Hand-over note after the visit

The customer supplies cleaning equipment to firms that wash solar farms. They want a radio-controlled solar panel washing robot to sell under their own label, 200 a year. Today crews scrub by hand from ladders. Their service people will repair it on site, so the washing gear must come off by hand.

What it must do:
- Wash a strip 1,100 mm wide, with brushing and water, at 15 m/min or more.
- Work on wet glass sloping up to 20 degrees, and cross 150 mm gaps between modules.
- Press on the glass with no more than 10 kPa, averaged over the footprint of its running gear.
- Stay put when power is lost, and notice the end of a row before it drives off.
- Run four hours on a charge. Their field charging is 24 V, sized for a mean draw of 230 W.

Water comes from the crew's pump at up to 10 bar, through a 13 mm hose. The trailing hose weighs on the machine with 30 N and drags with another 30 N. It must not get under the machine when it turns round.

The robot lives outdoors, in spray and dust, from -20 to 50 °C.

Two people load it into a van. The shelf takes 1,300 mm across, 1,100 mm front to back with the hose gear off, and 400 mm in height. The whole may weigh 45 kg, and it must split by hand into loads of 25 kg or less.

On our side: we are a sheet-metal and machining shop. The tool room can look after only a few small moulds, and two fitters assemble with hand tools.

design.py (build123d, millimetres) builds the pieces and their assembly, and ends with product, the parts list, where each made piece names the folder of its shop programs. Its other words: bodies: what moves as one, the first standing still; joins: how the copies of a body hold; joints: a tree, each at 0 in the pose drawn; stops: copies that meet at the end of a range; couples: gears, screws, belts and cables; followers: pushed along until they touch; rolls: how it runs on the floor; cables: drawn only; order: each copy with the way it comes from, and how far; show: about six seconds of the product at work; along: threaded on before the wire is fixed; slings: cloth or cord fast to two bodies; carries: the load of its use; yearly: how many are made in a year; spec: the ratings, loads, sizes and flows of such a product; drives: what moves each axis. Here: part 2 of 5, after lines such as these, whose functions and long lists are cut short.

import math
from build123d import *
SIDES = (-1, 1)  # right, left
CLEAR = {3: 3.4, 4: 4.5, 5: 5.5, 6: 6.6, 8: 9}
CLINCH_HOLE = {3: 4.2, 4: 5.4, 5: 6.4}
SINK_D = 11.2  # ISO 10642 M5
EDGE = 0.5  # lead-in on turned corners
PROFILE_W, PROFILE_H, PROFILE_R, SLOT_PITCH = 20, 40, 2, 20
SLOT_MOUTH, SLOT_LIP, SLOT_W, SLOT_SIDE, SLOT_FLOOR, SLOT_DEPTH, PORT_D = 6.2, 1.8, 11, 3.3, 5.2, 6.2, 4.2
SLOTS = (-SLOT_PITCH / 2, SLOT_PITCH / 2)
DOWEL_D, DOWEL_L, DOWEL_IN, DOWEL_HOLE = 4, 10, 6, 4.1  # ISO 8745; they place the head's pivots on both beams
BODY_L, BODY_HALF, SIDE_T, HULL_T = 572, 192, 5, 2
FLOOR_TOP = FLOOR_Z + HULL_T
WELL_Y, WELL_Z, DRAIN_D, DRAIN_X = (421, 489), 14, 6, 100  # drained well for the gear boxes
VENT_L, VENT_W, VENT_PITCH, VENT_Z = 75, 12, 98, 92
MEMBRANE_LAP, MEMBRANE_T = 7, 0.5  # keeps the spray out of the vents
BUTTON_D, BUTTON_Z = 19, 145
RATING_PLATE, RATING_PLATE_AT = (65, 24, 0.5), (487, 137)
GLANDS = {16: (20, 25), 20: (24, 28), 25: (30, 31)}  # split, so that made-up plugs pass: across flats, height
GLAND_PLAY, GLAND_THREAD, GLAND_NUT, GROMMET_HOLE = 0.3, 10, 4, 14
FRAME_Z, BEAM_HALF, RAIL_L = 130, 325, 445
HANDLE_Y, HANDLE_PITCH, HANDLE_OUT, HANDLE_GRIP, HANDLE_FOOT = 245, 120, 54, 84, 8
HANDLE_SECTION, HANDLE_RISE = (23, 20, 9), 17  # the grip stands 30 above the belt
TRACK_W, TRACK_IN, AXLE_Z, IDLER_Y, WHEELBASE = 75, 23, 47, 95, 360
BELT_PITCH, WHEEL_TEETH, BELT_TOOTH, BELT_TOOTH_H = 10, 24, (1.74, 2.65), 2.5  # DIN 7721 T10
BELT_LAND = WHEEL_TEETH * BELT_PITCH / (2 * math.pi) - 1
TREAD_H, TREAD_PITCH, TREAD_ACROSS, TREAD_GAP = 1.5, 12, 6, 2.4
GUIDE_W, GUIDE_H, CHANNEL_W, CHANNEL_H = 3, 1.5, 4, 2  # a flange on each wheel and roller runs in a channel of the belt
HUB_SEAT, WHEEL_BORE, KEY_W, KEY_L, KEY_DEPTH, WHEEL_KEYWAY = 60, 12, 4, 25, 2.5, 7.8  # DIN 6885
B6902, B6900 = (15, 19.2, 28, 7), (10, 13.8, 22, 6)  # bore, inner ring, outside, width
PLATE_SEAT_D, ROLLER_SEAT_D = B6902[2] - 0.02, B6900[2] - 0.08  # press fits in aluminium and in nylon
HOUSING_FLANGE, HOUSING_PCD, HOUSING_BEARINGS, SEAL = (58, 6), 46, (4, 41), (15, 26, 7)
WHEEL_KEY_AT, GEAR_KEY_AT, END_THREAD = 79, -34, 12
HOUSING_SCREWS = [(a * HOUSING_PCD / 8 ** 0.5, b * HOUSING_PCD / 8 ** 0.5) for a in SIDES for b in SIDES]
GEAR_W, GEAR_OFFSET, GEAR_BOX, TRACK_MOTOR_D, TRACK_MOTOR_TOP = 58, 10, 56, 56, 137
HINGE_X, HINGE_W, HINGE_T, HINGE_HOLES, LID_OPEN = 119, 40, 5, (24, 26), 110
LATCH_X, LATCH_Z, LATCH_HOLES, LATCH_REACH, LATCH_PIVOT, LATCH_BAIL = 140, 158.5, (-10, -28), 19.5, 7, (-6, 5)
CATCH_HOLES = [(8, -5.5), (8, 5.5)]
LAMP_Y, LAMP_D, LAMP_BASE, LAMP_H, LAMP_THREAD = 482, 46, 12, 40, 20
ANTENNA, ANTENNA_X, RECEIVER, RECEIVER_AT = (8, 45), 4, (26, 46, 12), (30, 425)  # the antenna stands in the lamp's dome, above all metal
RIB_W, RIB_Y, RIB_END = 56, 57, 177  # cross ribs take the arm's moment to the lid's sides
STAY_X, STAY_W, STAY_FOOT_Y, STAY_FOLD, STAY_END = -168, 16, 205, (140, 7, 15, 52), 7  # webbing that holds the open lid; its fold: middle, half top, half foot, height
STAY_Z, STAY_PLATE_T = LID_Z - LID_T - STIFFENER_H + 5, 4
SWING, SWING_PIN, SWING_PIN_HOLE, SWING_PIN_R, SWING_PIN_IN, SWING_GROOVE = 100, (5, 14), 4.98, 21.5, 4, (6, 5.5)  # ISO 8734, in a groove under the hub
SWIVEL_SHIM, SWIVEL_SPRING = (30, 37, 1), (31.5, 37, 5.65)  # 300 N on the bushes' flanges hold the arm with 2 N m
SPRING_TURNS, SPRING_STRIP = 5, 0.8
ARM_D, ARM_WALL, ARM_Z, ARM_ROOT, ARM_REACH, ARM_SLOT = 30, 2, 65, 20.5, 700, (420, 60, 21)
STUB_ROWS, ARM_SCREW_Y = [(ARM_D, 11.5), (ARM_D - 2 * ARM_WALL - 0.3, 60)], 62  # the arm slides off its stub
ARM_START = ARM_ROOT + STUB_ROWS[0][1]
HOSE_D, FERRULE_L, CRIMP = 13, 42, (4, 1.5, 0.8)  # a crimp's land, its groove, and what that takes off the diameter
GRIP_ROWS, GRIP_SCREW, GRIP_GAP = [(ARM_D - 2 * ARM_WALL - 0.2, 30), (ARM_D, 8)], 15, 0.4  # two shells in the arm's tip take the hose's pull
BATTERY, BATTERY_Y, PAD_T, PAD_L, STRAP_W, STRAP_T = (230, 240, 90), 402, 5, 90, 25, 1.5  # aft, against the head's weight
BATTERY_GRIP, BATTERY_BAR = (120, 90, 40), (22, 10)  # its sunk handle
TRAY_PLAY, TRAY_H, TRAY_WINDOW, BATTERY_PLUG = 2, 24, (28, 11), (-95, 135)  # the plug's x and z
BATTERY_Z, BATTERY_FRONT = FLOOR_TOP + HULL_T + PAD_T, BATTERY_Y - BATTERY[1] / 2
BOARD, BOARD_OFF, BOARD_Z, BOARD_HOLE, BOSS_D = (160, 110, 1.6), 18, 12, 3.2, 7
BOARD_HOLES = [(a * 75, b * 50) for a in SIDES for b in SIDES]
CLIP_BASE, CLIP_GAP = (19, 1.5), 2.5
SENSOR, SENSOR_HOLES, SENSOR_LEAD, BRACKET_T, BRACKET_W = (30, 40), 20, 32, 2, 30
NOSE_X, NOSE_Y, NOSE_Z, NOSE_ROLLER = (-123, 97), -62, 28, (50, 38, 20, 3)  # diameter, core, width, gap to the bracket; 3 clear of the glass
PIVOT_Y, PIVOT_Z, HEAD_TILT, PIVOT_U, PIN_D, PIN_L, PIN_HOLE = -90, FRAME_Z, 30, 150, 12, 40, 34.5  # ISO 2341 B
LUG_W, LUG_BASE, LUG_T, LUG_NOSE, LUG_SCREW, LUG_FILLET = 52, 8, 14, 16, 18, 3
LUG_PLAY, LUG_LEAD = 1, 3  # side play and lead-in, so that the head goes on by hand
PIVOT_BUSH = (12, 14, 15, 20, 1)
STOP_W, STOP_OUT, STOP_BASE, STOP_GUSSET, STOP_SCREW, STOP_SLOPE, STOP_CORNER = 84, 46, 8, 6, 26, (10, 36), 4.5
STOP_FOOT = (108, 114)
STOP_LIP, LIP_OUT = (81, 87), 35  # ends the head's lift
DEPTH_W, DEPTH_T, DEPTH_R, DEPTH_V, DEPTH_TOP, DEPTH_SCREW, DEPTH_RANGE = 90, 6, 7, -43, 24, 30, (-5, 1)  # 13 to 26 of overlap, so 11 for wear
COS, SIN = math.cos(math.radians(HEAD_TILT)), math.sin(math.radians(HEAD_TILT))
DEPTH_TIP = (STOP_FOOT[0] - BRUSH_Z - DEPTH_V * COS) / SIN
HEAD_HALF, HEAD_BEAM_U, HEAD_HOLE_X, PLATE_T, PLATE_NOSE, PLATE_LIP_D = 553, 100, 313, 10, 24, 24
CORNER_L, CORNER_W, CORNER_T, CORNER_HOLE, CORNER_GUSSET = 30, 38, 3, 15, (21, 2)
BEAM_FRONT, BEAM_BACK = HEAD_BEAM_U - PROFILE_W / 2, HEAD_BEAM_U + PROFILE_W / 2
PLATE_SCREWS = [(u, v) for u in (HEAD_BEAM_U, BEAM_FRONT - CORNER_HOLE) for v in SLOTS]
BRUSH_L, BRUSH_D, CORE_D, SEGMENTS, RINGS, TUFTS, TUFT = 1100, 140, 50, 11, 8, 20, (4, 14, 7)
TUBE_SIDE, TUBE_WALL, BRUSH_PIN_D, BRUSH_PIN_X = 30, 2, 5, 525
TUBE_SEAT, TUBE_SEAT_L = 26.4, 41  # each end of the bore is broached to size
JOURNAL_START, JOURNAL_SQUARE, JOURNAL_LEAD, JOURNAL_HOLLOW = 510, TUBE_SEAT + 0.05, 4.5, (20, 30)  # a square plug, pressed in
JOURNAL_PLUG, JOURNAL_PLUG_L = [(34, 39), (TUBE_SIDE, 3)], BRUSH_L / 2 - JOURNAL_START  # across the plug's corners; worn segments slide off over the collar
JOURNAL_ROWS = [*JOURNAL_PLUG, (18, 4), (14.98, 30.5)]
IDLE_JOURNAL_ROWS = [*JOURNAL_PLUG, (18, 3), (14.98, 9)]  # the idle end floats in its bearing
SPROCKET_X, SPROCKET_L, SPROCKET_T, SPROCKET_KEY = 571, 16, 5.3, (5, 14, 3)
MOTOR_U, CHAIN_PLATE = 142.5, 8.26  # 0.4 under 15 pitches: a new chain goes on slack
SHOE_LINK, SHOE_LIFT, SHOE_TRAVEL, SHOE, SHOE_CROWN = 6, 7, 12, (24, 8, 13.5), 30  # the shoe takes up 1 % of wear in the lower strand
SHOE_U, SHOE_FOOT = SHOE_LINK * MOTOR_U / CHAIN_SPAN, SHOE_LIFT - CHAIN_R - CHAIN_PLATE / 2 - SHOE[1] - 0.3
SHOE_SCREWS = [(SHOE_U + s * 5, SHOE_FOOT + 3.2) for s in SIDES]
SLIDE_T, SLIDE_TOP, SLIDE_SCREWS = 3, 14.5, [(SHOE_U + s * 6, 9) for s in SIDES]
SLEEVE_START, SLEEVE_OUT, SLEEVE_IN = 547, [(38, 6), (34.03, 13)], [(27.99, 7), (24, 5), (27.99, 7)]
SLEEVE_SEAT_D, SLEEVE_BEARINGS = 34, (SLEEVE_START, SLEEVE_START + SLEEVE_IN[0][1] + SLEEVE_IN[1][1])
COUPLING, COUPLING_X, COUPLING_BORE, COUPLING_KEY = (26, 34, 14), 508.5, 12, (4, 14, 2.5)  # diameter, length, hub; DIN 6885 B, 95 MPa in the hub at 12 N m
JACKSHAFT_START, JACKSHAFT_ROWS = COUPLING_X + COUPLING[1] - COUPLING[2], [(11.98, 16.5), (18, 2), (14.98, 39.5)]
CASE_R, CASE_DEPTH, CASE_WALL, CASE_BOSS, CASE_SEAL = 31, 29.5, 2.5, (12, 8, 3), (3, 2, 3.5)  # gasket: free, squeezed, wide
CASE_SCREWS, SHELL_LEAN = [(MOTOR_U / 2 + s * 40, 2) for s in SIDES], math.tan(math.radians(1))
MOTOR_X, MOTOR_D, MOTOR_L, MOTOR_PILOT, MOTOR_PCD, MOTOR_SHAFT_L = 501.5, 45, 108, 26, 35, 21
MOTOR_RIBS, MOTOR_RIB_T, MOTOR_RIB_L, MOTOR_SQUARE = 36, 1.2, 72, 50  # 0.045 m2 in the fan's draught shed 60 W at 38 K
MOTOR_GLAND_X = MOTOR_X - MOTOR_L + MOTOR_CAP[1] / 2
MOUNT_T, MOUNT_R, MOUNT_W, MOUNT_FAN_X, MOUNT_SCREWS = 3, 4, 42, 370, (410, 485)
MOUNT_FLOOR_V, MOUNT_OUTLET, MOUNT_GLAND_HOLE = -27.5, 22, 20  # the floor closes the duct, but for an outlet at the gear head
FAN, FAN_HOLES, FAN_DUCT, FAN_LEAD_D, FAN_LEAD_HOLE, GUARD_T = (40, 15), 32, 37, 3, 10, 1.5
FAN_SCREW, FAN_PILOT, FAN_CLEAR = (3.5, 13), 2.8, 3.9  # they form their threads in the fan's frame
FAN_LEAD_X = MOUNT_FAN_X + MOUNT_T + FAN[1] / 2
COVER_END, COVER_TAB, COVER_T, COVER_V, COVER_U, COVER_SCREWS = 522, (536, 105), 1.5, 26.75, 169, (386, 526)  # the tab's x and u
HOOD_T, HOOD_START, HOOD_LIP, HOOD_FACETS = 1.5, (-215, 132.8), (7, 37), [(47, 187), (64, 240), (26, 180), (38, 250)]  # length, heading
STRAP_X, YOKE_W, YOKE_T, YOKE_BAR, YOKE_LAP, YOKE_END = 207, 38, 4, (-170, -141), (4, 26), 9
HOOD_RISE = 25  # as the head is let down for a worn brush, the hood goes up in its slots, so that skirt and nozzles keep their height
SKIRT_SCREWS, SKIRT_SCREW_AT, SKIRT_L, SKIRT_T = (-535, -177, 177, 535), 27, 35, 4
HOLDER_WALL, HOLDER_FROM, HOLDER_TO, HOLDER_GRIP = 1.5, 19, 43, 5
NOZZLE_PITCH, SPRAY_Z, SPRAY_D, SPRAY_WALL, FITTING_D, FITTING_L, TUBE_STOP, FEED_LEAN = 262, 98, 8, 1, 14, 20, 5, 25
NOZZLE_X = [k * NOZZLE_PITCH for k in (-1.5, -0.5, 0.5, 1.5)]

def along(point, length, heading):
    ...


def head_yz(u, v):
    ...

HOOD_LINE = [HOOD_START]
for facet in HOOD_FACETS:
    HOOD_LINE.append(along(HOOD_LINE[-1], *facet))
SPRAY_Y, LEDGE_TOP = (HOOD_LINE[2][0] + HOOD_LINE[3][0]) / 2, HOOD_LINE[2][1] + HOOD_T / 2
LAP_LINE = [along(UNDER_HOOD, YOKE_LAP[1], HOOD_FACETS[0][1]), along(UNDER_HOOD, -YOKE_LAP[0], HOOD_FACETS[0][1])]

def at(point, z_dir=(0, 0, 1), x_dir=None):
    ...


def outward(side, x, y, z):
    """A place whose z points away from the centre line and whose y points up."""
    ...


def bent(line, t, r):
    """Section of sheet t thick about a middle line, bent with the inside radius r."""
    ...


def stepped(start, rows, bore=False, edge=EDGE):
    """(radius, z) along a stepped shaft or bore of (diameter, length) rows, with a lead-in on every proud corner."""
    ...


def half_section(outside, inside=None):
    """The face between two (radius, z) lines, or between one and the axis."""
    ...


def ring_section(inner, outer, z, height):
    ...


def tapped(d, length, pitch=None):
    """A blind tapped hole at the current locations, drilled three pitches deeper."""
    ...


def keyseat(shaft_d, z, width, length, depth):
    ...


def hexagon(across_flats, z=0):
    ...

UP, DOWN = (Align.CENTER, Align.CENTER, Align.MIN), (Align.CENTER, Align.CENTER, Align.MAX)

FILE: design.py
def make_hose_arm():
    """Along y from the swivel's axis; the hose enters through the slot on top."""
    with BuildPart() as arm:
        with BuildSketch(Plane.XZ.offset(-ARM_START)):
            Circle(ARM_D / 2)
            Circle(ARM_D / 2 - ARM_WALL, mode=Mode.SUBTRACT)
        extrude(amount=ARM_START - ARM_REACH)
        with BuildSketch():
            with Locations((0, ARM_SLOT[0])):
                SlotOverall(*ARM_SLOT[1:], rotation=90)
        extrude(amount=ARM_D, mode=Mode.SUBTRACT)
        with Locations((0, ARM_SCREW_Y, -ARM_D / 2)):
            Hole(CLEAR[5] / 2, 2 * ARM_WALL)
        with Locations(at((0, ARM_REACH - GRIP_SCREW, 0), (1, 0, 0))):
            Hole(CLEAR[3] / 2)
    return arm.part


def make_hose_grip():
    """One of two shells, on +x; z = 0 is the arm's tip. Two ribs bite the hose, which leaves by a bell mouth."""
    r, start, end = HOSE_D / 2, -GRIP_ROWS[0][1], GRIP_ROWS[1][1]
    bore = [(r + 1, start), (r, start + 2), *[(r - bite, z + dz) for z in (-24, -8) for bite, dz in ((0, -1.5), (0.4, 0), (0, 1.5))], (r, -2)]
    with BuildPart() as shell:
        revolve(half_section(stepped(start, GRIP_ROWS, edge=1), [*bore, (r, end)]), Axis.Z)
        fillet(shell.edges().filter_by(GeomType.CIRCLE).group_by(Axis.Z)[-1].sort_by(SortBy.RADIUS)[0], 6)
        split(bisect_by=Plane.YZ.offset(GRIP_GAP / 2))
        with Locations(at((GRIP_ROWS[0][0] / 2, 0, -GRIP_SCREW), (1, 0, 0))):
            Hole(2.3 / 2, 5.2)
    return shell.part


# ---------------------------------------------------------------- battery tray and controller board

def make_battery_tray():
    m = HULL_T / 2
    x, y = (size / 2 + TRAY_PLAY + m for size in BATTERY[:2])
    with BuildPart() as tray:
        with BuildSketch(Plane.XZ):
            add(bent([(-x, TRAY_H), (-x, m), (x, m), (x, TRAY_H)], HULL_T, HULL_T))
        extrude(amount=y - m - HULL_T, both=True)
        with BuildSketch(Plane.YZ):
            add(bent([(-y, TRAY_H), (-y, m), (y, m), (y, TRAY_H)], HULL_T, HULL_T))
        extrude(amount=x - m - HULL_T, both=True)
        with Locations(*[(s * x, 0, 0) for s in SIDES]):  # the strap passes through the side bends
            Box(2 * TRAY_WINDOW[1], TRAY_WINDOW[0], TRAY_WINDOW[1], align=UP, mode=Mode.SUBTRACT)
    return tray.part


def make_battery_pad():
    with BuildPart() as pad:
        with BuildSketch():
            RectangleRounded(BATTERY[0] - 2 * PAD_T, PAD_L, 4)
        extrude(amount=PAD_T)
    return pad.part


def make_controller_board():
    with BuildPart() as board:
        with BuildSketch():
            Rectangle(*BOARD[:2])
            with Locations(*BOARD_HOLES):
                Circle(BOARD_HOLE / 2, mode=Mode.SUBTRACT)
        extrude(amount=BOARD[2])
    return board.part


# ---------------------------------------------------------------- head mount

def lug_side(reach):
    """A lug seen along its pin: x from the beam's face to the nose."""
    corner = Vector(LUG_BASE + LUG_FILLET - reach, PROFILE_H / 2)
    touch = along((reach, 0), LUG_NOSE, math.degrees(math.atan2(corner.Y, corner.X) - math.acos(LUG_NOSE / corner.length)))
    with BuildSketch() as side:
        with BuildLine():
            Polyline(touch, (reach + corner.X, corner.Y), (0, corner.Y), (0, -corner.Y), (reach + corner.X, -corner.Y), (touch[0], -touch[1]))
            ThreePointArc((touch[0], -touch[1]), (reach + LUG_NOSE, 0), touch)
        make_face()
    return side.sketch


def tee_lug(reach, bore):
    """The base lies on x = 0; the pin runs along z."""
    with BuildPart() as lug:
        extrude(lug_side(reach), LUG_W / 2, both=True)
        for s in SIDES:
            with BuildSketch(Plane.XZ):
                with Locations((LUG_BASE + reach, s * (LUG_T / 2 + LUG_W / 2))):
                    RectangleRounded(2 * reach, LUG_W, LUG_FILLET)
            extrude(amount=PROFILE_H, both=True, mode=Mode.SUBTRACT)
        for s in SIDES:
            with Locations(at((reach, 0, s * LUG_T / 2), (0, 0, s))):
                CounterSinkHole(bore / 2, bore / 2 + EDGE, LUG_T, 90)
        with Locations(*[at((0, y, s * LUG_SCREW), (1, 0, 0)) for y in SLOTS for s in SIDES]):
            Hole(CLEAR[5] / 2)
        with Locations(*[at((0, 0, s * LUG_SCREW), (-1, 0, 0)) for s in SIDES]):
            Hole(DOWEL_D / 2, DOWEL_IN)
        with BuildSketch(Plane.XZ):  # lead-in across the nose
            with Locations(*[(reach + LUG_NOSE, s * LUG_T / 2) for s in SIDES]):
                RegularPolygon(LUG_LEAD, 4)
        extrude(amount=PROFILE_H, both=True, mode=Mode.SUBTRACT)
    return lug.part


BRACKET_REACH, LUG_REACH = -PROFILE_W - PIVOT_Y, PIVOT_U - BEAM_BACK


def make_pivot_bracket():
    return tee_lug(BRACKET_REACH, PIN_D)


def make_head_lug():
    return tee_lug(LUG_REACH, PIVOT_BUSH[1])


def make_stop_bracket():
    """The base lies on z = 0, y points up from the beam's middle. The depth stop moves between foot and lip."""
    top, (foot0, foot1), (lip0, lip1) = PROFILE_H / 2, (z - FRAME_Z for z in STOP_FOOT), (z - FRAME_Z for z in STOP_LIP)
    with BuildPart() as bracket:
        with BuildSketch(Plane.YZ):
            Polygon((lip0, 0), (top, 0), (top, STOP_SLOPE[0]), (foot1, STOP_SLOPE[1]), (foot1, STOP_OUT), (foot0, STOP_OUT), (foot0, STOP_BASE),
                    (lip1, STOP_BASE), (lip1, LIP_OUT), (lip0, LIP_OUT), align=None)
        extrude(amount=STOP_W / 2, both=True)
        with BuildSketch(Plane.XY.offset(STOP_BASE)):
            with Locations((0, foot1 + PROFILE_H)):
                RectangleRounded(STOP_W - 2 * STOP_GUSSET, 2 * PROFILE_H, STOP_CORNER)
        extrude(amount=STOP_OUT, mode=Mode.SUBTRACT)
        with GridLocations(2 * STOP_SCREW, SLOT_PITCH, 2, 2):
            Hole(CLEAR[5] / 2)
    return bracket.part


def make_depth_stop():
    """In the head's frame. Its slots set how far the bristles overlap the glass."""
    m = DEPTH_T / 2
    with BuildPart() as stop:
        with BuildSketch(Plane.YZ):
            add(bent([(BEAM_BACK + m, DEPTH_TOP), (BEAM_BACK + m, DEPTH_V - m), (DEPTH_TIP, DEPTH_V - m)], DEPTH_T, DEPTH_R))
        extrude(amount=DEPTH_W / 2, both=True)
        with BuildSketch(Plane.XZ.offset(-BEAM_BACK)):
            with Locations((0, -sum(DEPTH_RANGE) / 2)), GridLocations(2 * DEPTH_SCREW, SLOT_PITCH, 2, 2):
                SlotOverall(DEPTH_RANGE[1] - DEPTH_RANGE[0] + 5, CLEAR[5], rotation=90)
        extrude(amount=-DEPTH_T, mode=Mode.SUBTRACT)
    return stop.part


# ---------------------------------------------------------------- brush head

def make_end_plate():
    """Drawn flat: x runs from the brush to the beam, z outward."""
    corner = Vector(BEAM_FRONT, PROFILE_H / 2)
    touch = along((0, 0), PLATE_NOSE, math.degrees(math.atan2(corner.Y, corner.X) + math.acos(PLATE_NOSE / corner.length)))
    with BuildPart() as plate:
        with BuildSketch():
            with BuildLine():
                FilletPolyline(touch, corner, (BEAM_BACK, corner.Y), (BEAM_BACK, -corner.Y), (corner.X, -corner.Y), (touch[0], -touch[1]), radius=PROFILE_R)
                ThreePointArc((touch[0], -touch[1]), (-PLATE_NOSE, 0), touch)
            make_face()
        extrude(amount=PLATE_T)
        plate_holes()
    return plate.part


def plate_holes():
    with Locations((0, 0, PLATE_T)):
        CounterBoreHole(PLATE_LIP_D / 2, PLATE_SEAT_D / 2, B6902[3])
        CounterSinkHole(PLATE_LIP_D / 2, PLATE_SEAT_D / 2 + EDGE, PLATE_T, 90)
    with Locations(*[(u, v, PLATE_T) for u, v in PLATE_SCREWS]):
        CounterSinkHole(CLEAR[5] / 2, SINK_D / 2, PLATE_T, 90)


def case_outline(radius, z=0):
    with BuildSketch(Plane.XY.offset(z)) as outline:
        with Locations((MOTOR_U / 2, 0)):
            SlotCenterToCenter(MOTOR_U, 2 * radius)
    return outline.sketch


def make_drive_plate():
    with BuildPart() as plate:
        extrude(case_outline(CASE_R), PLATE_T)
        plate_holes()
        with Locations((MOTOR_U, 0)):
            Hole(SLEEVE_SEAT_D / 2)
        with Locations(*CASE_SCREWS, *SLIDE_SCREWS):
            Hole(4 / 2)
    return plate.part


def make_bearing_sleeve():
    """Pressed into the drive plate from the motor's side; it holds both bearings of the jackshaft."""
    with BuildPart() as sleeve:
        revolve(half_section(stepped(0, SLEEVE_OUT), stepped(0, SLEEVE_IN, bore=True)), Axis.Z)
    return sleeve.part


def make_chain_slide():
    """In the drive plate's frame, at the start of its travel."""
    with BuildPart() as slide:
        with BuildSketch():
            with Locations((SHOE_U, (SLIDE_TOP + SHOE_FOOT) / 2)):
                RectangleRounded(SHOE[0] + 2, SLIDE_TOP - SHOE_FOOT, 3)
            with Locations(*[(u, v - SHOE_TRAVEL / 2) for u, v in SLIDE_SCREWS]):
                SlotCenterToCenter(SHOE_TRAVEL, CLEAR[4], rotation=90, mode=Mode.SUBTRACT)
            with Locations(*SHOE_SCREWS):
                Circle(3 / 2, mode=Mode.SUBTRACT)
        extrude(amount=SLIDE_T)
    return slide.part


def make_chain_shoe():
    length, height, depth = SHOE
    with BuildPart() as shoe:
        with BuildSketch():
            with Locations((SHOE_U, SHOE_FOOT + height / 2)):
                Rectangle(length, height)
            with Locations((SHOE_U, SHOE_FOOT + height - SHOE_CROWN)):
                Circle(SHOE_CROWN, mode=Mode.INTERSECT)
            with Locations(*SHOE_SCREWS):
                Circle(CLEAR[3] / 2, mode=Mode.SUBTRACT)
        extrude(amount=depth)
    return shoe.part


def make_case_gasket():
    with BuildPart() as gasket:
        with BuildSketch():
            add(case_outline(CASE_R))
            add(case_outline(CASE_R - CASE_SEAL[2]), mode=Mode.SUBTRACT)
        extrude(amount=CASE_SEAL[0])
    return gasket.part


def make_chain_cover():
    """z = 0 is its rim. Its screws sit at the bottom of two wells, which stand on the plate and so limit the gasket's squeeze."""
    (well, bore, seat), roof, foot = CASE_BOSS, CASE_DEPTH - CASE_WALL, -CASE_SEAL[1]
    with BuildPart() as cover:
        loft([case_outline(CASE_R), case_outline(CASE_R - CASE_DEPTH * SHELL_LEAN, CASE_DEPTH)], ruled=True)
        fillet(cover.edges().group_by(Axis.Z)[-1], CASE_WALL)
        loft([case_outline(CASE_R - CASE_WALL), case_outline(CASE_R - CASE_WALL - roof * SHELL_LEAN, roof)], ruled=True, mode=Mode.SUBTRACT)
        with Locations(*[(u, v, foot) for u, v in CASE_SCREWS]):
            Cone(well / 2, well / 2 + (roof - foot) * SHELL_LEAN, roof - foot, align=UP)
            Hole(CLEAR[4] / 2)
        with Locations(*[(u, v, foot + seat) for u, v in CASE_SCREWS]):
            Cone(bore / 2, bore / 2 + CASE_DEPTH * SHELL_LEAN, CASE_DEPTH, align=UP, mode=Mode.SUBTRACT)
    return cover.part


def make_brush_tube():
    with BuildPart() as tube:
        with BuildSketch():
            Rectangle(TUBE_SIDE, TUBE_SIDE)
            Rectangle(TUBE_SIDE - 2 * TUBE_WALL, TUBE_SIDE - 2 * TUBE_WALL, mode=Mode.SUBTRACT)
        extrude(amount=BRUSH_L / 2, both=True)
        with Locations(*[(0, 0, s * (BRUSH_L - TUBE_SEAT_L) / 2) for s in SIDES]):
            Box(TUBE_SEAT, TUBE_SEAT, TUBE_SEAT_L, mode=Mode.SUBTRACT)
        with Locations(*[at((0, 0, s * BRUSH_PIN_X), (0, 1, 0)) for s in SIDES]):
            Hole(BRUSH_PIN_D / 2)
    return tube.part


SPROCKET_KEY_X, COUPLING_KEY_X = SPROCKET_X + SPROCKET_L / 2 - 1, JACKSHAFT_START + COUPLING_KEY[1] / 2
COUPLING_KEYWAY = (COUPLING_KEY[0], COUPLING_KEY[1] + COUPLING_KEY[0], COUPLING_KEY[2])  # it runs out at the shaft's end, so the whole key bears


def journal_profile(rows):
    """The plug starts with a cone, which leads its flats into the tube."""
    r = rows[0][0] / 2
    return [(r - JOURNAL_LEAD, 0), (r, JOURNAL_LEAD), *stepped(0, rows)[2:]]


def journal(rows, keyed):
    """z = 0 is the end inside the tube."""
    with BuildPart() as part:
        revolve(half_section(journal_profile(rows)), Axis.Z)
        with BuildSketch():
            Circle(rows[0][0])
            Rectangle(JOURNAL_SQUARE, JOURNAL_SQUARE, mode=Mode.SUBTRACT)
        extrude(amount=JOURNAL_PLUG_L, mode=Mode.SUBTRACT)
        Hole(JOURNAL_HOLLOW[0] / 2, JOURNAL_HOLLOW[1])
        with Locations(at((0, 0, BRUSH_PIN_X - JOURNAL_START), (0, 1, 0))):
            Hole(BRUSH_PIN_D / 2)
        with Locations((0, 0, sum(length for _, length in rows))):
            tapped(5, END_THREAD)
        if keyed:
            extrude(keyseat(B6902[0], SPROCKET_KEY_X - JOURNAL_START, *SPROCKET_KEY), SPROCKET_KEY[0], mode=Mode.SUBTRACT)
    return part.part


def make_drive_journal():
    return journal(JOURNAL_ROWS, True)


def make_idle_journal():
    return journal(IDLE_JOURNAL_ROWS, False)


def make_jackshaft():
    """z = 0 is the end in the coupling."""
    with BuildPart() as shaft:
        revolve(half_section(stepped(0, JACKSHAFT_ROWS)), Axis.Z)
        with Locations((0, 0, sum(length for _, length in JACKSHAFT_ROWS))):
            tapped(5, END_THREAD)
        for d, x, key in ((COUPLING_BORE, COUPLING_KEY_X, COUPLING_KEYWAY), (B6902[0], SPROCKET_KEY_X, SPROCKET_KEY)):
            extrude(keyseat(d, x - JACKSHAFT_START, *key), key[0], mode=Mode.SUBTRACT)
    return shaft.part


MOTOR_SCREWS = [(a * MOTOR_PCD / 8 ** 0.5, b * MOTOR_PCD / 8 ** 0.5) for a in SIDES for b in SIDES]
FAN_SCREWS = [(a * FAN_HOLES / 2, b * FAN_HOLES / 2) for a in SIDES for b in SIDES]


def make_motor_mount():
    """In the head's frame: a U on the beam's rear face, with the gear head on one leg and the fan on the other. Its floor and the cover make a duct round the motor."""
    m, half, ear = MOUNT_T / 2, MOTOR_SQUARE / 2, BEAM_BACK + 2 * MOUNT_T + MOUNT_R
    top, root = MOTOR_U + half, MOUNT_FAN_X + MOUNT_T + MOUNT_R + m
    with BuildPart() as mount:
        with BuildSketch():
            add(bent([(MOUNT_FAN_X + m, top), (MOUNT_FAN_X + m, BEAM_BACK + m), (MOTOR_X + m, BEAM_BACK + m), (MOTOR_X + m, top)], MOUNT_T, MOUNT_R))
        extrude(amount=MOUNT_W / 2, both=True)
        with BuildSketch(Plane.YZ.offset(root)):
            add(bent([(BEAM_BACK + m, 0), (BEAM_BACK + m, MOUNT_FLOOR_V), (top, MOUNT_FLOOR_V)], MOUNT_T, MOUNT_R))
        extrude(amount=MOTOR_X - MOUNT_OUTLET - root)
        with Locations((MOUNT_FAN_X, ear, 0)):  # beyond the bends, the fan's leg and the floor widen to close their corner
            Box(MOUNT_T, top - ear, MOTOR_SQUARE + 1, align=(Align.MIN, Align.MIN, Align.CENTER))
            with Locations((0, 0, MOUNT_FLOOR_V)):
                Box(root - MOUNT_FAN_X, top - ear, MOUNT_T, align=(Align.MIN, Align.MIN, Align.CENTER))
        with Locations(*[at((x, BEAM_BACK + m, v), (0, 1, 0)) for x in MOUNT_SCREWS for v in SLOTS]):
            Hole(CLEAR[5] / 2, MOUNT_T)
        with BuildSketch(Plane(outward(1, MOTOR_X, MOTOR_U, 0))):
            Circle(MOTOR_PILOT / 2 + 0.15)
            Rectangle(COUPLING_BORE + 1, MOUNT_W, align=(Align.CENTER, Align.MIN))  # the shaft comes in from above
            with PolarLocations(0, 2, 45, 180):
                SlotCenterToCenter(MOTOR_PCD, CLEAR[4])
        extrude(amount=MOUNT_T, mode=Mode.SUBTRACT)
        with Locations(outward(1, MOUNT_FAN_X + m, MOTOR_U, 0)):
            Hole(FAN_DUCT / 2 - 1, MOUNT_T)
            with Locations(*FAN_SCREWS):
                Hole(FAN_CLEAR / 2, MOUNT_T)
        for x, d in ((FAN_LEAD_X, FAN_LEAD_HOLE), (MOTOR_GLAND_X, MOUNT_GLAND_HOLE)):  # each lets its lead's plug pass
            with Locations((x, MOTOR_U, MOUNT_FLOOR_V)):
                Hole(d / 2, MOUNT_T)
    return mount.part


def make_motor_cover():
    """In the head's frame. It ends over the coupling; only its flange runs on, to the second screw."""
    foot = (PROFILE_H + COVER_T) / 2
    step = BEAM_BACK - 3
    line = [(BEAM_FRONT + 1, foot), (step, foot), (step + COVER_V - foot, COVER_V), (COVER_U, COVER_V), (COVER_U, MOUNT_FLOOR_V - MOUNT_T / 2)]
    with BuildPart() as cover:
        with BuildSketch(Plane.YZ.offset(MOUNT_FAN_X)):
            add(bent(line, COVER_T, COVER_T))
        extrude(amount=COVER_TAB[0] - MOUNT_FAN_X)
        with Locations((COVER_END, COVER_TAB[1], 0)):
            Box(COVER_TAB[0] - COVER_END, COVER_U, 4 * COVER_V, align=(Align.MIN, Align.MIN, Align.CENTER), mode=Mode.SUBTRACT)
        with Locations(*[(x, HEAD_BEAM_U, foot) for x in COVER_SCREWS]):
            Hole(CLEAR[5] / 2, COVER_T)
    return cover.part


def on_front_facet(x, down, out=0):
    """A place on the hood's lowest facet: z points out of it, y up along it."""
    heading = HOOD_FACETS[3][1]
    return at((x, *along(along(HOOD_LINE[3], down, heading), out, heading - 90)), (0, *along((0, 0), 1, heading - 90)), (1, 0, 0))


def make_hood():
    with BuildPart() as hood:
        with BuildSketch(Plane.YZ):
            add(bent([along(HOOD_START, *HOOD_LIP), *HOOD_LINE], HOOD_T, HOOD_T))
        extrude(amount=BRUSH_L / 2, both=True)
        with Locations(*[(x, SPRAY_Y, LEDGE_TOP) for x in NOZZLE_X]):
            Hole(10 / 2, 2 * HOOD_T)
        with Locations(*[on_front_facet(x, SKIRT_SCREW_AT) for x in SKIRT_SCREWS]):
            Hole(CLEAR[4] / 2, HOOD_T)
    return hood.part


def make_hood_yoke():
    """Two straps joined by a bar; they lap under the hood and bend down behind the beam, where slots set the hood's height."""
    u, inner = BEAM_BACK + YOKE_T / 2, 2 * STRAP_X - YOKE_W
    with BuildPart() as yoke:
        with BuildSketch(Plane.YZ):
            add(bent([*LAP_LINE, head_yz(u, PROFILE_H / 2 + YOKE_T), head_yz(u, SLOTS[0] - HOOD_RISE - YOKE_END)], YOKE_T, YOKE_T))
        extrude(amount=STRAP_X + YOKE_W / 2, both=True)
        run = Vector(0, *head_yz(u, PROFILE_H / 2 + YOKE_T)) - Vector(0, *LAP_LINE[1])
        on_strap = lambda y: Vector(0, *LAP_LINE[1]) + run * ((y - LAP_LINE[1][0]) / run.Y)
        for y, s in zip(YOKE_BAR, SIDES):
            with Locations(at(on_strap(y), run * s, (1, 0, 0))):
                Box(inner, STRAP_X, STRAP_X, align=UP, mode=Mode.SUBTRACT)
        with BuildSketch(Plane((0, *head_yz(u, -HOOD_RISE / 2)), x_dir=(1, 0, 0), z_dir=(0, COS, SIN))):
            with GridLocations(2 * STRAP_X, 0, 2, 1):
                SlotOverall(SLOT_PITCH + HOOD_RISE + 5, CLEAR[5], rotation=90)
        extrude(amount=YOKE_T, both=True, mode=Mode.SUBTRACT)
    return yoke.part


def holder_section():
    """An h: x points into the hood, y up along its lowest facet from that facet's bend."""
    w, roof = HOLDER_WALL, HOLDER_GRIP - HOLDER_TO
    with BuildSketch() as section:
        Polygon((0, -HOLDER_FROM), (0, -HOLDER_TO), (w, -HOLDER_TO), (w, roof), (w + SKIRT_T, roof), (w + SKIRT_T, -HOLDER_TO), (2 * w + SKIRT_T, -HOLDER_TO),
                (2 * w + SKIRT_T, roof + w), (w, roof + w), (w, -HOLDER_FROM), align=None)
    return section.sketch


def make_skirt_holder():
    with BuildPart() as holder:
        extrude(holder_section(), BRUSH_L / 2, both=True)
        with Locations(*[at((0, -SKIRT_SCREW_AT, x), (1, 0, 0)) for x in SKIRT_SCREWS]):
            Hole(CLEAR[4] / 2)
    return holder.part


OUTER_TUBE_L, INNER_TUBE_L = NOZZLE_PITCH - 2 * TUBE_STOP, NOZZLE_PITCH / 2 - 2 * TUBE_STOP


def spray_tube(length):
    with BuildPart() as tube:
        Cylinder(SPRAY_D / 2, length)
        Hole(SPRAY_D / 2 - SPRAY_WALL)
    return tube.part


def make_outer_spray_tube():
    return spray_tube(OUTER_TUBE_L)


def make_inner_spray_tube():
    return spray_tube(INNER_TUBE_L)


# ---------------------------------------------------------------- bought fasteners and bearings

CAP_HEAD = {3: (5.5, 2.5), 4: (7, 3), 5: (8.5, 4), 8: (13, 6)}  # diameter, key


def shank(d, length):
    return [(d * 0.38, -length), (d / 2, d * 0.12 - length), (d / 2, 0)]


def make_cap_screw(d, length, washer=0):
    """ISO 4762; a captive washer lies between z = 0 and the head."""
    head, key = CAP_HEAD[d]
    seat = [(d, 0), (d, washer), (head / 2, washer)] if washer else [(head / 2, 0)]
    with BuildPart() as screw:
        revolve(half_section([*shank(d, length - washer), *seat, (head / 2, washer + 0.9 * d), (head / 2 - 0.1 * d, washer + d)]), Axis.Z)
        extrude(hexagon(key, washer + d), -0.55 * d, mode=Mode.SUBTRACT)
    return screw.part


def make_button_screw(d, length):
    """ISO 7380"""
    with BuildPart() as screw:
        revolve(half_section([*shank(d, length), (0.95 * d, 0), (0.95 * d, 0.08 * d), (0.86 * d, 0.22 * d), (0.65 * d, 0.42 * d), (0.38 * d, 0.55 * d)]), Axis.Z)
        extrude(hexagon({3: 2, 4: 2.5, 5: 3}[d], 0.55 * d), -0.33 * d, mode=Mode.SUBTRACT)
    return screw.part


def make_countersunk_screw(d, length):
    """ISO 10642"""
    with BuildPart() as screw:
        revolve(half_section([*shank(d, length)[:2], (d / 2, -0.62 * d), (1.12 * d, 0)]), Axis.Z)
        extrude(hexagon({4: 2.5, 5: 3}[d]), -0.44 * d, mode=Mode.SUBTRACT)
    return screw.part


def make_hex_bolt(d, length, washer=0):
    """ISO 4017; a captive washer lies between z = 0 and the head."""
    seat = [(1.125 * d, 0), (1.125 * d, washer)] if washer else []
    with BuildPart() as bolt:
        revolve(half_section([*shank(d, length - washer), *seat]), Axis.Z)
        extrude(hexagon(d + 3, washer), 0.7 * d)
    return bolt.part


def make_set_screw(d, length):
    """ISO 4026"""
    with BuildPart() as screw:
        revolve(half_section(shank(d, length)), Axis.Z)
        extrude(hexagon(d / 2), -0.39 * length, mode=Mode.SUBTRACT)
    return screw.part


def make_tapping_screw(d, length):
    with BuildPart() as screw:
        revolve(half_section([(0.1 * d, -length), (d / 2, 0.8 * d - length), (d / 2, 0), (0.95 * d, 0), (0.95 * d, 0.48 * d), (0.63 * d, 0.83 * d)]), Axis.Z)
        with Locations((0, 0, 0.83 * d)), PolarLocations(0, 2, angular_range=180):
            Box(d, 0.7, 0.83 * d, mode=Mode.SUBTRACT)
    return screw.part


def make_nut(d, across_flats, height):
    with BuildPart() as nut:
        extrude(hexagon(across_flats), height)
        Hole(d / 2)
    return nut.part


def make_lock_nut(d):
    """ISO 10511"""
    across_flats, body, height = {4: (7, 3.2, 5), 5: (8, 4.7, 6.2)}[d]
    with BuildPart() as nut:
        extrude(hexagon(across_flats), body)
        Cylinder(across_flats / 2 - 0.2, height, align=UP)
        Hole(d / 2)
    return nut.part


def make_clinch_nut(d):
    body, height = {3: (6.3, 1.5), 4: (7.9, 2), 5: (8.7, 2)}[d]
    with BuildPart() as nut:
        Cylinder(body / 2, height, align=UP)
        Cylinder(CLINCH_HOLE[d] / 2, 0.9, align=DOWN)
        Hole(d / 2)
    return nut.part


def make_slot_nut():
    """z = 0 is the extrusion's face; the slot runs along x. The sprung ball keeps the nut where it is put."""
    half = [(2.9, -0.9), (2.9, -SLOT_LIP), (4.8, -SLOT_LIP), (4.8, -3.6), (3.1, -5.3)]
    with BuildPart() as nut:
        with BuildSketch(Plane.YZ):
            Polygon(*[(-y, z) for y, z in half], *half[::-1], align=None)
        extrude(amount=5, both=True)
        with Locations((3.7, 0, 1.1 - SLOT_DEPTH)):
            Sphere(1.08)
        Hole(5 / 2)
    return nut.part


def make_washer(bore, outside, t):
    with BuildPart() as washer:
        revolve(ring_section(bore, outside, 0, t), Axis.Z)
    return washer.part


def make_circlip(bore, outside, t):
    with BuildPart() as clip:
        revolve(ring_section(bore, outside, 0, t), Axis.Z, 335)
    return clip.part


def make_bearing_ring(size, outer):
    bore, land, outside, width = size
    small, large = (land + 0.4, outside) if outer else (bore, land)
    with BuildPart() as ring:
        revolve(half_section(stepped(0, [(large, width)], edge=0.3), stepped(0, [(small, width)], bore=True, edge=0.3)), Axis.Z)
    return ring.part


def make_shaft_seal():
    bore, outside, width = SEAL
    with BuildPart() as seal:
        revolve(half_section(stepped(0, [(outside, width)]), [(outside / 2 - 1.5, 0), (outside / 2 - 1.5, width - 1.5), (bore / 2 + 2, width - 1.5), (bore / 2 + 2, 1),
                                                              (bore / 2, 1), (bore / 2, 2), (bore / 2 + 0.8, width)]), Axis.Z)
    return seal.part


def make_flanged_bush(bore, outside, length, flange, t):
    """The flange's underside lies on z = 0."""
    with BuildPart() as bush:
        revolve(half_section([(outside / 2 - 0.3, t - length), (outside / 2, t - length + 0.8), (outside / 2, 0), (flange / 2, 0), (flange / 2, t)], [(bore / 2, t - length), (bore / 2, t)]), Axis.Z)
    return bush.part


def make_key(width, length):
    with BuildPart() as key:
        with BuildSketch():
            SlotOverall(length, width)
        extrude(amount=width)
    return key.part


def make_square_key(width, length):
    with BuildPart() as key:
        Box(length, width, width, align=UP)
    return key.part


def make_swing_pin():
    with BuildPart() as pin:
        revolve(half_section(stepped(0, [SWING_PIN])), Axis.Z)
    return pin.part


def make_spring_pin():
    with BuildPart() as pin:
        revolve(half_section(stepped(-22.5, [(BRUSH_PIN_D, 45)]), [(1.5, -22.5), (1.5, 22.5)]), Axis.Z)
    return pin.part


def make_dowel():
    """z = 0 is the beam's face; the grooved half lies above it."""
    with BuildPart() as pin:
        revolve(half_section(stepped(DOWEL_IN - DOWEL_L, [(DOWEL_D, DOWEL_L)])), Axis.Z)
    return pin.part


def make_wave_spring():
    bore, outside, height = SWIVEL_SPRING
    pitch = (height + 0.2) / SPRING_TURNS
    with BuildPart() as wave:
        with BuildSketch(Plane.YZ):
            Polygon((11, 0), (0, pitch - SPRING_STRIP), (-11, 0), (0, SPRING_STRIP - pitch), align=None)
        extrude(amount=outside)
    with BuildPart() as spring:
        revolve(ring_section(bore, outside, -0.1, height + 0.2), Axis.Z)
        for k in range(SPRING_TURNS + 1):
            with Locations((0, 0, k * pitch - 0.1)), PolarLocations(0, 4, 0 if k % 2 else 45):
                add(wave.part, mode=Mode.SUBTRACT)
    return spring.part


def make_corner_bracket():
    """The leg on y = 0 lies on the beam, the leg on x = 0 on the end plate; a gusset stands at each side."""
    with BuildPart() as corner:
        with BuildSketch():
            Polygon((0, 0), (CORNER_L, 0), (CORNER_L, CORNER_T), (CORNER_T, CORNER_T), (CORNER_T, CORNER_L), (0, CORNER_L), align=None)
        extrude(amount=CORNER_W / 2, both=True)
        with BuildSketch(Plane.XY.offset(-CORNER_W / 2), Plane.XY.offset(CORNER_W / 2 - CORNER_GUSSET[1])):
            Polygon((CORNER_T, CORNER_T), (CORNER_L, CORNER_T), (CORNER_T, CORNER_GUSSET[0]), align=None)
        extrude(amount=CORNER_GUSSET[1])
        with Locations(*[at((CORNER_HOLE, 0, z), (0, 1, 0)) for z in SLOTS], *[at((0, CORNER_HOLE, z), (1, 0, 0)) for z in SLOTS]):
            Hole(CLEAR[5] / 2)
    return corner.part


def make_head_pin():
    with BuildPart() as pin:
        revolve(half_section(stepped(-PIN_L, [(PIN_D - 0.06, PIN_L), (20, 4)], edge=1)), Axis.Z)
        with Locations(at((0, 0, -PIN_HOLE), (0, 1, 0))):
            Hole(3.2 / 2)
    return pin.part


def make_pin_clip():
    """An R-clip about the pin's axis, with its straight leg along y and a pull ring in its eye."""
    wire, grip, eye = 2.5, PIN_D / 2 + 1.25, 24
    with BuildPart() as clip:
        with BuildLine() as path:
            Line((0, -12), (0, eye - 4))
            ThreePointArc((0, eye - 4), (4, eye), (8, eye - 4))
            Line((8, eye - 4), (grip, 0))
        with BuildSketch(Plane((0, -12, 0), z_dir=(0, 1, 0))):
            Circle(wire / 2)
        sweep(path=path.wire(), transition=Transition.ROUND)
        with Locations(at((4, eye + 10.5, 0), (1, 0, 0))):
            Torus(12, 0.8)
    return clip.part

def make_gland(d, cable, places=((0, 0),)):
    """Body and seal are split and close round cables that already have their plugs; the thread points to -z."""
    across_flats, height = GLANDS[d]
    with BuildPart() as gland:
        revolve(half_section([(d / 2, -GLAND_THREAD), (d / 2, 5.5), (across_flats / 2, 5.5), (across_flats / 2, height - 5), (d / 2 - 0.4, height)]), Axis.Z)
        extrude(hexagon(across_flats), 3.5)
        with Locations(*places):
            Hole(cable / 2 + 0.2)
    return gland.part


def make_gland_nut(d):
    return make_nut(d, GLANDS[d][0], GLAND_NUT)


def make_blanking_plug():
    with BuildPart() as plug:
        Cylinder(20 / 2, GLAND_THREAD, align=DOWN)
        extrude(hexagon(GLANDS[20][0]), 4)
    return plug.part


def make_grommet(hole, bore, panel):
    """The panel lies below z = 0."""
    with BuildPart() as grommet:
        revolve(half_section(stepped(-panel - 1.5, [(hole + 2, 1.5), (hole, panel), (hole + 3, 1.5)], edge=0.3)), Axis.Z)
        Hole(bore / 2)
    return grommet.part


def make_drain_valve():
    """The floor lies below z = 0. Its bill lets water out, and none in."""
    with BuildPart() as valve:
        revolve(half_section(stepped(-HULL_T - 1, [(DRAIN_D + 2, 1), (DRAIN_D, HULL_T), (DRAIN_D + 3, 0.6)], edge=0.2)), Axis.Z)
        with BuildSketch(Plane.XZ):
            Polygon((-0.5, -HULL_T - 4), (0.5, -HULL_T - 4), (2.5, -HULL_T - 1), (-2.5, -HULL_T - 1), align=None)
        extrude(amount=2.5, both=True)
        Hole(3.5 / 2, HULL_T + 1)
    return valve.part


def make_vent_membrane():
    with BuildPart() as membrane:
        with BuildSketch():
            RectangleRounded(VENT_L + 2 * MEMBRANE_LAP, VENT_W + 2 * MEMBRANE_LAP, MEMBRANE_LAP)
        extrude(amount=MEMBRANE_T)
    return membrane.part


def make_rating_plate():
    with BuildPart() as plate:
        with BuildSketch():
            RectangleRounded(*RATING_PLATE[:2], 2)
        extrude(amount=RATING_PLATE[2])
    return plate.part


def make_cable_clip(d):
    """It sticks on z = 0; the cable runs along x."""
    side, t = CLIP_BASE
    with BuildPart() as clip:
        Box(side, side, t, align=UP)
        with BuildSketch(Plane.YZ):
            with Locations((0, CLIP_GAP + d / 2)):
                Circle(d / 2 + t)
                Circle(d / 2, mode=Mode.SUBTRACT)
        extrude(amount=3, both=True)
    return clip.part


# ---------------------------------------------------------------- bought units

def round_track(s, r):
    """The point at radius r that lies s along the belt's pitch line from the idler's top, and the heading of its normal."""
    wrap = WHEEL_TEETH * BELT_PITCH / 2
    lap, s = divmod(s % (2 * (WHEELBASE + wrap)), WHEELBASE + wrap)
    heading = 90 - 180 * (lap + max(s - WHEELBASE, 0) / wrap)
    x = min(s, WHEELBASE)
    return along((WHEELBASE - x if lap else x, 0), r, heading), heading


def make_track_belt():
    """About the idler's axis: T10 teeth and a centre channel inside, a rubber facing with a diamond tread outside."""
    back, teeth = AXLE_Z - TREAD_H, WHEEL_TEETH + 2 * WHEELBASE // BELT_PITCH
    tooth = [(-BELT_TOOTH[1], 0), (-BELT_TOOTH[0], BELT_TOOTH_H), (BELT_TOOTH[0], BELT_TOOTH_H), (BELT_TOOTH[1], 0)]
    across, wrap = TRACK_W / TREAD_ACROSS, WHEEL_TEETH * BELT_PITCH / 2
    rows = [k * TREAD_PITCH / 2 for k in range(2 * WHEELBASE // TREAD_PITCH)] + [WHEELBASE + k * wrap / WHEEL_TEETH for k in range(WHEEL_TEETH)]
    pads = []
    for k, s in enumerate(rows + [s + WHEELBASE + wrap for s in rows]):
        point, heading = round_track(s, AXLE_Z - 0.25 * (s % (WHEELBASE + wrap) > WHEELBASE))
        count = TREAD_ACROSS - k % 2
        pads += [at((*point, (j - (count - 1) / 2) * across), (*along((0, 0), 1, heading), 0), (0, 0, 1)) for j in range(count)]
    with BuildPart() as pad:
        with BuildSketch():
            a, b = (across - TREAD_GAP) / 2, (TREAD_PITCH - TREAD_GAP) / 2
            Polygon((a, 0), (0, b), (-a, 0), (0, -b), align=None)
        extrude(amount=-TREAD_H - 0.5)
    with BuildPart() as belt:
        with BuildSketch():
            with Locations((WHEELBASE / 2, 0)):
                SlotCenterToCenter(WHEELBASE, 2 * back)
            Polygon(*[round_track((k + 0.5) * BELT_PITCH + s, BELT_LAND + 0.03 - h)[0] for k in range(teeth) for s, h in tooth][::-1], align=None, mode=Mode.SUBTRACT)
        extrude(amount=TRACK_W / 2, both=True)
        with BuildSketch():
            with Locations((WHEELBASE / 2, 0)):
                SlotCenterToCenter(WHEELBASE, 2 * (BELT_LAND + CHANNEL_H))
        extrude(amount=CHANNEL_W / 2, both=True, mode=Mode.SUBTRACT)
        with Locations(*pads):
            add(pad.part, clean=False)
    return belt.part


def make_track_motor():
    """Hypoid box about its output axis (x), with motor, brake and encoder upright on it."""
    half = GEAR_BOX / 2
    with BuildPart() as motor:
        with BuildSketch(Plane.YZ):
            RectangleRounded(GEAR_BOX, GEAR_BOX, 6)
        extrude(amount=GEAR_W / 2, both=True)
        with Locations((0, -GEAR_OFFSET, 0)):
            add(revolve(half_section(stepped(half, [(TRACK_MOTOR_D, 8), (TRACK_MOTOR_D - 3, 63), (TRACK_MOTOR_D - 1, 22), (40, TRACK_MOTOR_TOP - half - 93)], edge=1)), Axis.Z, mode=Mode.PRIVATE))
        with Locations(at((0, 0, 0), (1, 0, 0))):
            Hole(20.2 / 2)
        with Locations(*[at((s * GEAR_W / 2, y, z), (s, 0, 0)) for s in SIDES for y, z in HOUSING_SCREWS]):
            Hole(5 / 2, 12)
    return motor.part


def make_track_motor_output():
    with BuildPart() as output:
        Cylinder(20 / 2, GEAR_W - 4)
        Hole(WHEEL_BORE / 2)
        with Locations((0, WHEEL_KEYWAY / 2)):
            Box(KEY_W, WHEEL_KEYWAY, GEAR_W, mode=Mode.SUBTRACT)
    return output.part


def make_handle():
    """Its feet lie on y = 0; it leans up, away from the belt."""
    lean = Plane.XY.rotated((HANDLE_RISE, 0, 0))
    foot, knee = (HANDLE_PITCH / 2 + 8, -12), (HANDLE_GRIP / 2, HANDLE_OUT)
    with BuildPart() as handle:
        with BuildLine(lean) as path:
            FilletPolyline((-foot[0], foot[1]), (-knee[0], knee[1]), knee, foot, radius=20)
        with BuildSketch(Plane(path.line @ 0, x_dir=lean.z_dir, z_dir=path.line % 0)):
            RectangleRounded(*HANDLE_SECTION)
        sweep(path=path.wire())
        split(bisect_by=Plane.XZ, keep=Keep.BOTTOM)
        with Locations(*[at((s * HANDLE_PITCH / 2, 2 * HANDLE_OUT, 0), (0, 1, 0)) for s in SIDES]):
            CounterBoreHole(CLEAR[5] / 2, 11 / 2, 2 * HANDLE_OUT - HANDLE_FOOT, 3 * HANDLE_OUT)
    return handle.part


def make_hinge_leaf(moving):
    """About the pin (x); the leaf's back lies on y = HINGE_T. The fixed leaf has the pin."""
    s, knuckle, middle = 1 if moving else -1, HINGE_T - 0.5, HINGE_W / 2
    with BuildPart() as leaf:
        with BuildSketch(Plane.XZ):
            with Locations((0, s * (HINGE_W / 2 + HINGE_T) / 2)):
                RectangleRounded(HINGE_W, HINGE_W / 2 - HINGE_T, 1.5)
        extrude(amount=-HINGE_T)
        for x, width in [(0, middle - 0.4)] if moving else [(a * (HINGE_W + middle) / 4, (HINGE_W - middle) / 2) for a in SIDES]:
            with BuildSketch(Plane.YZ.offset(x)):
                Circle(knuckle)
                with Locations((knuckle / 2, s * 3.5)):
                    Rectangle(knuckle, 7)
            extrude(amount=width / 2, both=True)
        with Locations(at((0, 0, 0), (1, 0, 0))):
            Cylinder(2 + 0.05 * moving, HINGE_W, mode=Mode.SUBTRACT if moving else Mode.ADD)
        with Locations(*[at((a * HINGE_HOLES[0] / 2, 0, s * HINGE_HOLES[1] / 2), (0, -1, 0)) for a in SIDES]):
            CounterSinkHole(CLEAR[4] / 2, 8.96 / 2, HINGE_T + 1, 90)
    return leaf.part


def make_latch_base():
    """Its back lies on z = 0, the lever's pivot above x = 0; the bail reaches toward +x."""
    with BuildPart() as base:
        with Locations((-14.4, 0, 0)):
            Box(37.2, 10.7, 1, align=UP)
        with BuildSketch(Plane.XZ):
            with Locations((0, LATCH_PIVOT)):
                Circle(4.2)
            Rectangle(8.4, LATCH_PIVOT, align=(Align.CENTER, Align.MIN))
        extrude(amount=10.7 / 2, both=True)
        with Locations((0, 0, 1)):
            Box(12, 8.7, 20, align=UP, mode=Mode.SUBTRACT)
        with Locations(*[(x, 0) for x in LATCH_HOLES]):
            Hole(CLEAR[3] / 2)
        with Locations(at((0, 0, LATCH_PIVOT), (0, 1, 0))):
            Cylinder(1.5, 14.4)
    return base.part


def make_latch_lever():
    top = LATCH_PIVOT + 5.5
    with BuildPart() as lever:
        with BuildSketch(Plane.XZ):
            with Locations((0, LATCH_PIVOT)):
                Circle(5.5)
            Polygon((0, top), (-27, top), (-27, top - 2), (-7.5, 2.6), (0, 1.5), align=None)
        extrude(amount=13 / 2, both=True)
        with Locations((0, 0, top - 1)):
            Box(80, 11, 20, align=DOWN, mode=Mode.SUBTRACT)
        with Locations((10, 0, top)):
            Box(20, 11, 4, mode=Mode.SUBTRACT)
        with BuildSketch(Plane.XZ):  # finger tab
            Polygon((-26, top - 1), (-26, top), (-32, top), (-38, top + 2), (-38, top + 1), (-32, top - 1), align=None)
        extrude(amount=13 / 2, both=True)
        for x, z, d in ((0, LATCH_PIVOT, 3.1), (*LATCH_BAIL, 2.6)):
            with Locations(at((x, 0, z), (0, 1, 0))):
                Hole(d / 2)
    return lever.part


def make_latch_bail():
    wire, y, (x, z) = 2.5, 8.75, LATCH_BAIL
    bar = LATCH_REACH + wire / 2 + 0.15
    with BuildPart() as bail:
        with BuildLine() as path:
            FilletPolyline((x, -5.5, z), (x, -y, z), (bar, -y, z), (bar, y, z), (x, y, z), (x, 5.5, z), radius=1.6)
        with BuildSketch(Plane((x, -5.5, z), z_dir=(0, -1, 0))):
            Circle(wire / 2)
        sweep(path=path.wire())
    return bail.part


def make_latch_catch():
    """The bail bears on x = 0."""
    with BuildPart() as catch:
        with Locations((6.2, 0, 0)):
            Box(12.4, 20, 1, align=UP)
        with BuildSketch(Plane.XZ):
            Polygon((-1, 0), (1, 0), (1, 1), (0, 1), (0, 6.6), (1.8, 8.4), (1.1, 9.1), (-1, 7), align=None)
        extrude(amount=5, both=True)
        with Locations(*CATCH_HOLES):
            Hole(CLEAR[3] / 2)
    return catch.part


def make_lid_stay():
    """As it lies folded under the shut lid, from the rib's rear flange to the floor."""
    y, z, (middle, top, foot, height) = RIB_Y + (RIB_W + STRAP_T) / 2, FLOOR_TOP + STRAP_T / 2, STAY_FOLD
    fold = [(middle - foot, z), (middle - top, z + height), (middle + top, z + height), (middle + foot, z)]
    with BuildPart() as stay:
        with BuildSketch(Plane.YZ):
            add(bent([(y, STAY_Z + STAY_END), (y, z), *fold, (STAY_FOOT_Y + STAY_END, z)], STRAP_T, 2 * STRAP_T))
        extrude(amount=STAY_W / 2, both=True)
        with Locations(at((0, y, STAY_Z), (0, 1, 0)), (0, STAY_FOOT_Y, z)):
            Hole(CLEAR[4] / 2, STRAP_T)
    return stay.part


def make_stay_plate():
    """Riveted to the strap's foot."""
    with BuildPart() as plate:
        with BuildSketch():
            RectangleRounded(STAY_W, 2 * STAY_END, 2)
        extrude(amount=STAY_PLATE_T)
        Hole(4 / 2)
    return plate.part


def make_lamp_base():
    with BuildPart() as base:
        revolve(half_section(stepped(-12, [(LAMP_THREAD, 12), (LAMP_D, LAMP_BASE)])), Axis.Z)
        with Locations((ANTENNA_X, 0)):
            Hole(ANTENNA[0] / 2 + 0.05)
    return base.part


def make_lamp_dome():
    r = LAMP_D / 2 - 1
    with BuildPart() as dome:
        Cylinder(r, LAMP_H - LAMP_BASE, align=UP)
        fillet(dome.edges().group_by(Axis.Z)[-1], r - 1)
        offset(amount=-2, openings=dome.faces().sort_by(Axis.Z)[0])
    return dome.part


def make_antenna():
    with BuildPart() as antenna:
        Cylinder(ANTENNA[0] / 2, ANTENNA[1], align=UP)
        fillet(antenna.edges().group_by(Axis.Z)[-1], 3)
    return antenna.part


def make_button():
    with BuildPart() as button:
        revolve(half_section([(6, -32), (6, -24), (BUTTON_D / 2, -24), (BUTTON_D / 2, 0), (11, 0), (11, 1), (9.5, 2), (7.5, 2), (7.5, 1), (7, 1), (7, 2)]), Axis.Z)
    return button.part


def make_edge_sensor():
    """Hangs below z = 0 and looks down; its lead leaves toward -x."""
    side, height = SENSOR
    with BuildPart() as sensor:
        with BuildSketch():
            RectangleRounded(side, side, 2)
        extrude(amount=-height)
        with Locations((0, 0, -height)):
            Hole(18 / 2, 2)
        with GridLocations(SENSOR_HOLES, SENSOR_HOLES, 2, 2):
            Hole(3 / 2, 6)
    return sensor.part


def make_nose_roller():
    """Core, bearings and axle; the axle's tapped end lies on z = 0."""
    _, core, width, gap = NOSE_ROLLER
    with BuildPart() as roller:
        revolve(half_section(stepped(0, [(14, gap), (core, width)])), Axis.Z)
        Hole(8 / 2, 14)
    return roller.part


def make_nose_tyre():
    outside, core, width, gap = NOSE_ROLLER
    with BuildPart() as tyre:
        revolve(ring_section(core, outside, gap, width), Axis.Z)
    return tyre.part


def make_receiver():
    with BuildPart() as receiver:
        Box(*RECEIVER, align=UP)
        fillet(receiver.edges().filter_by(Axis.Z), 3)
    return receiver.part


def make_battery():
    with BuildPart() as battery:
        Box(*BATTERY, align=UP)
        fillet(battery.edges().filter_by(Axis.Z), 8)
        chamfer(battery.edges().group_by(Axis.Z)[-1], 2)
        with Locations((0, 0, BATTERY[2])):  # a well for the hand, with the handle across it
            Box(*BATTERY_GRIP, align=DOWN, mode=Mode.SUBTRACT)
            Box(BATTERY_GRIP[0], *BATTERY_BAR, align=DOWN)
        with Locations((BATTERY_PLUG[0], -BATTERY[1] / 2, BATTERY_PLUG[1] - BATTERY_Z)):  # XT90 socket
            Box(21, 20, 10, mode=Mode.SUBTRACT)
    return battery.part


def make_battery_plug():
    with BuildPart() as plug:
        Box(21.06, 10, 10.06, align=(Align.CENTER, Align.MAX, Align.CENTER))  # gripped by its sprung contacts
        Box(23, 18, 12, align=(Align.CENTER, Align.MIN, Align.CENTER))
    return plug.part


def make_battery_strap():
    """A loop round the battery, through the tray's side windows; z = 0 is the top of the tray's floor."""
    x, top = BATTERY[0] / 2 + TRAY_PLAY + HULL_T, PAD_T + BATTERY[2]
    inside = [(x, STRAP_T), (x, TRAY_H), (BATTERY[0] / 2, top - 2), (BATTERY[0] / 2 - 2, top)]
    with BuildPart() as strap:
        with BuildSketch(Plane.XZ):
            loop = Polygon(*inside, *[(-x, z) for x, z in inside[::-1]], align=None)
            offset(amount=STRAP_T)
            add(loop, mode=Mode.SUBTRACT)
        extrude(amount=STRAP_W / 2, both=True)
    return strap.part
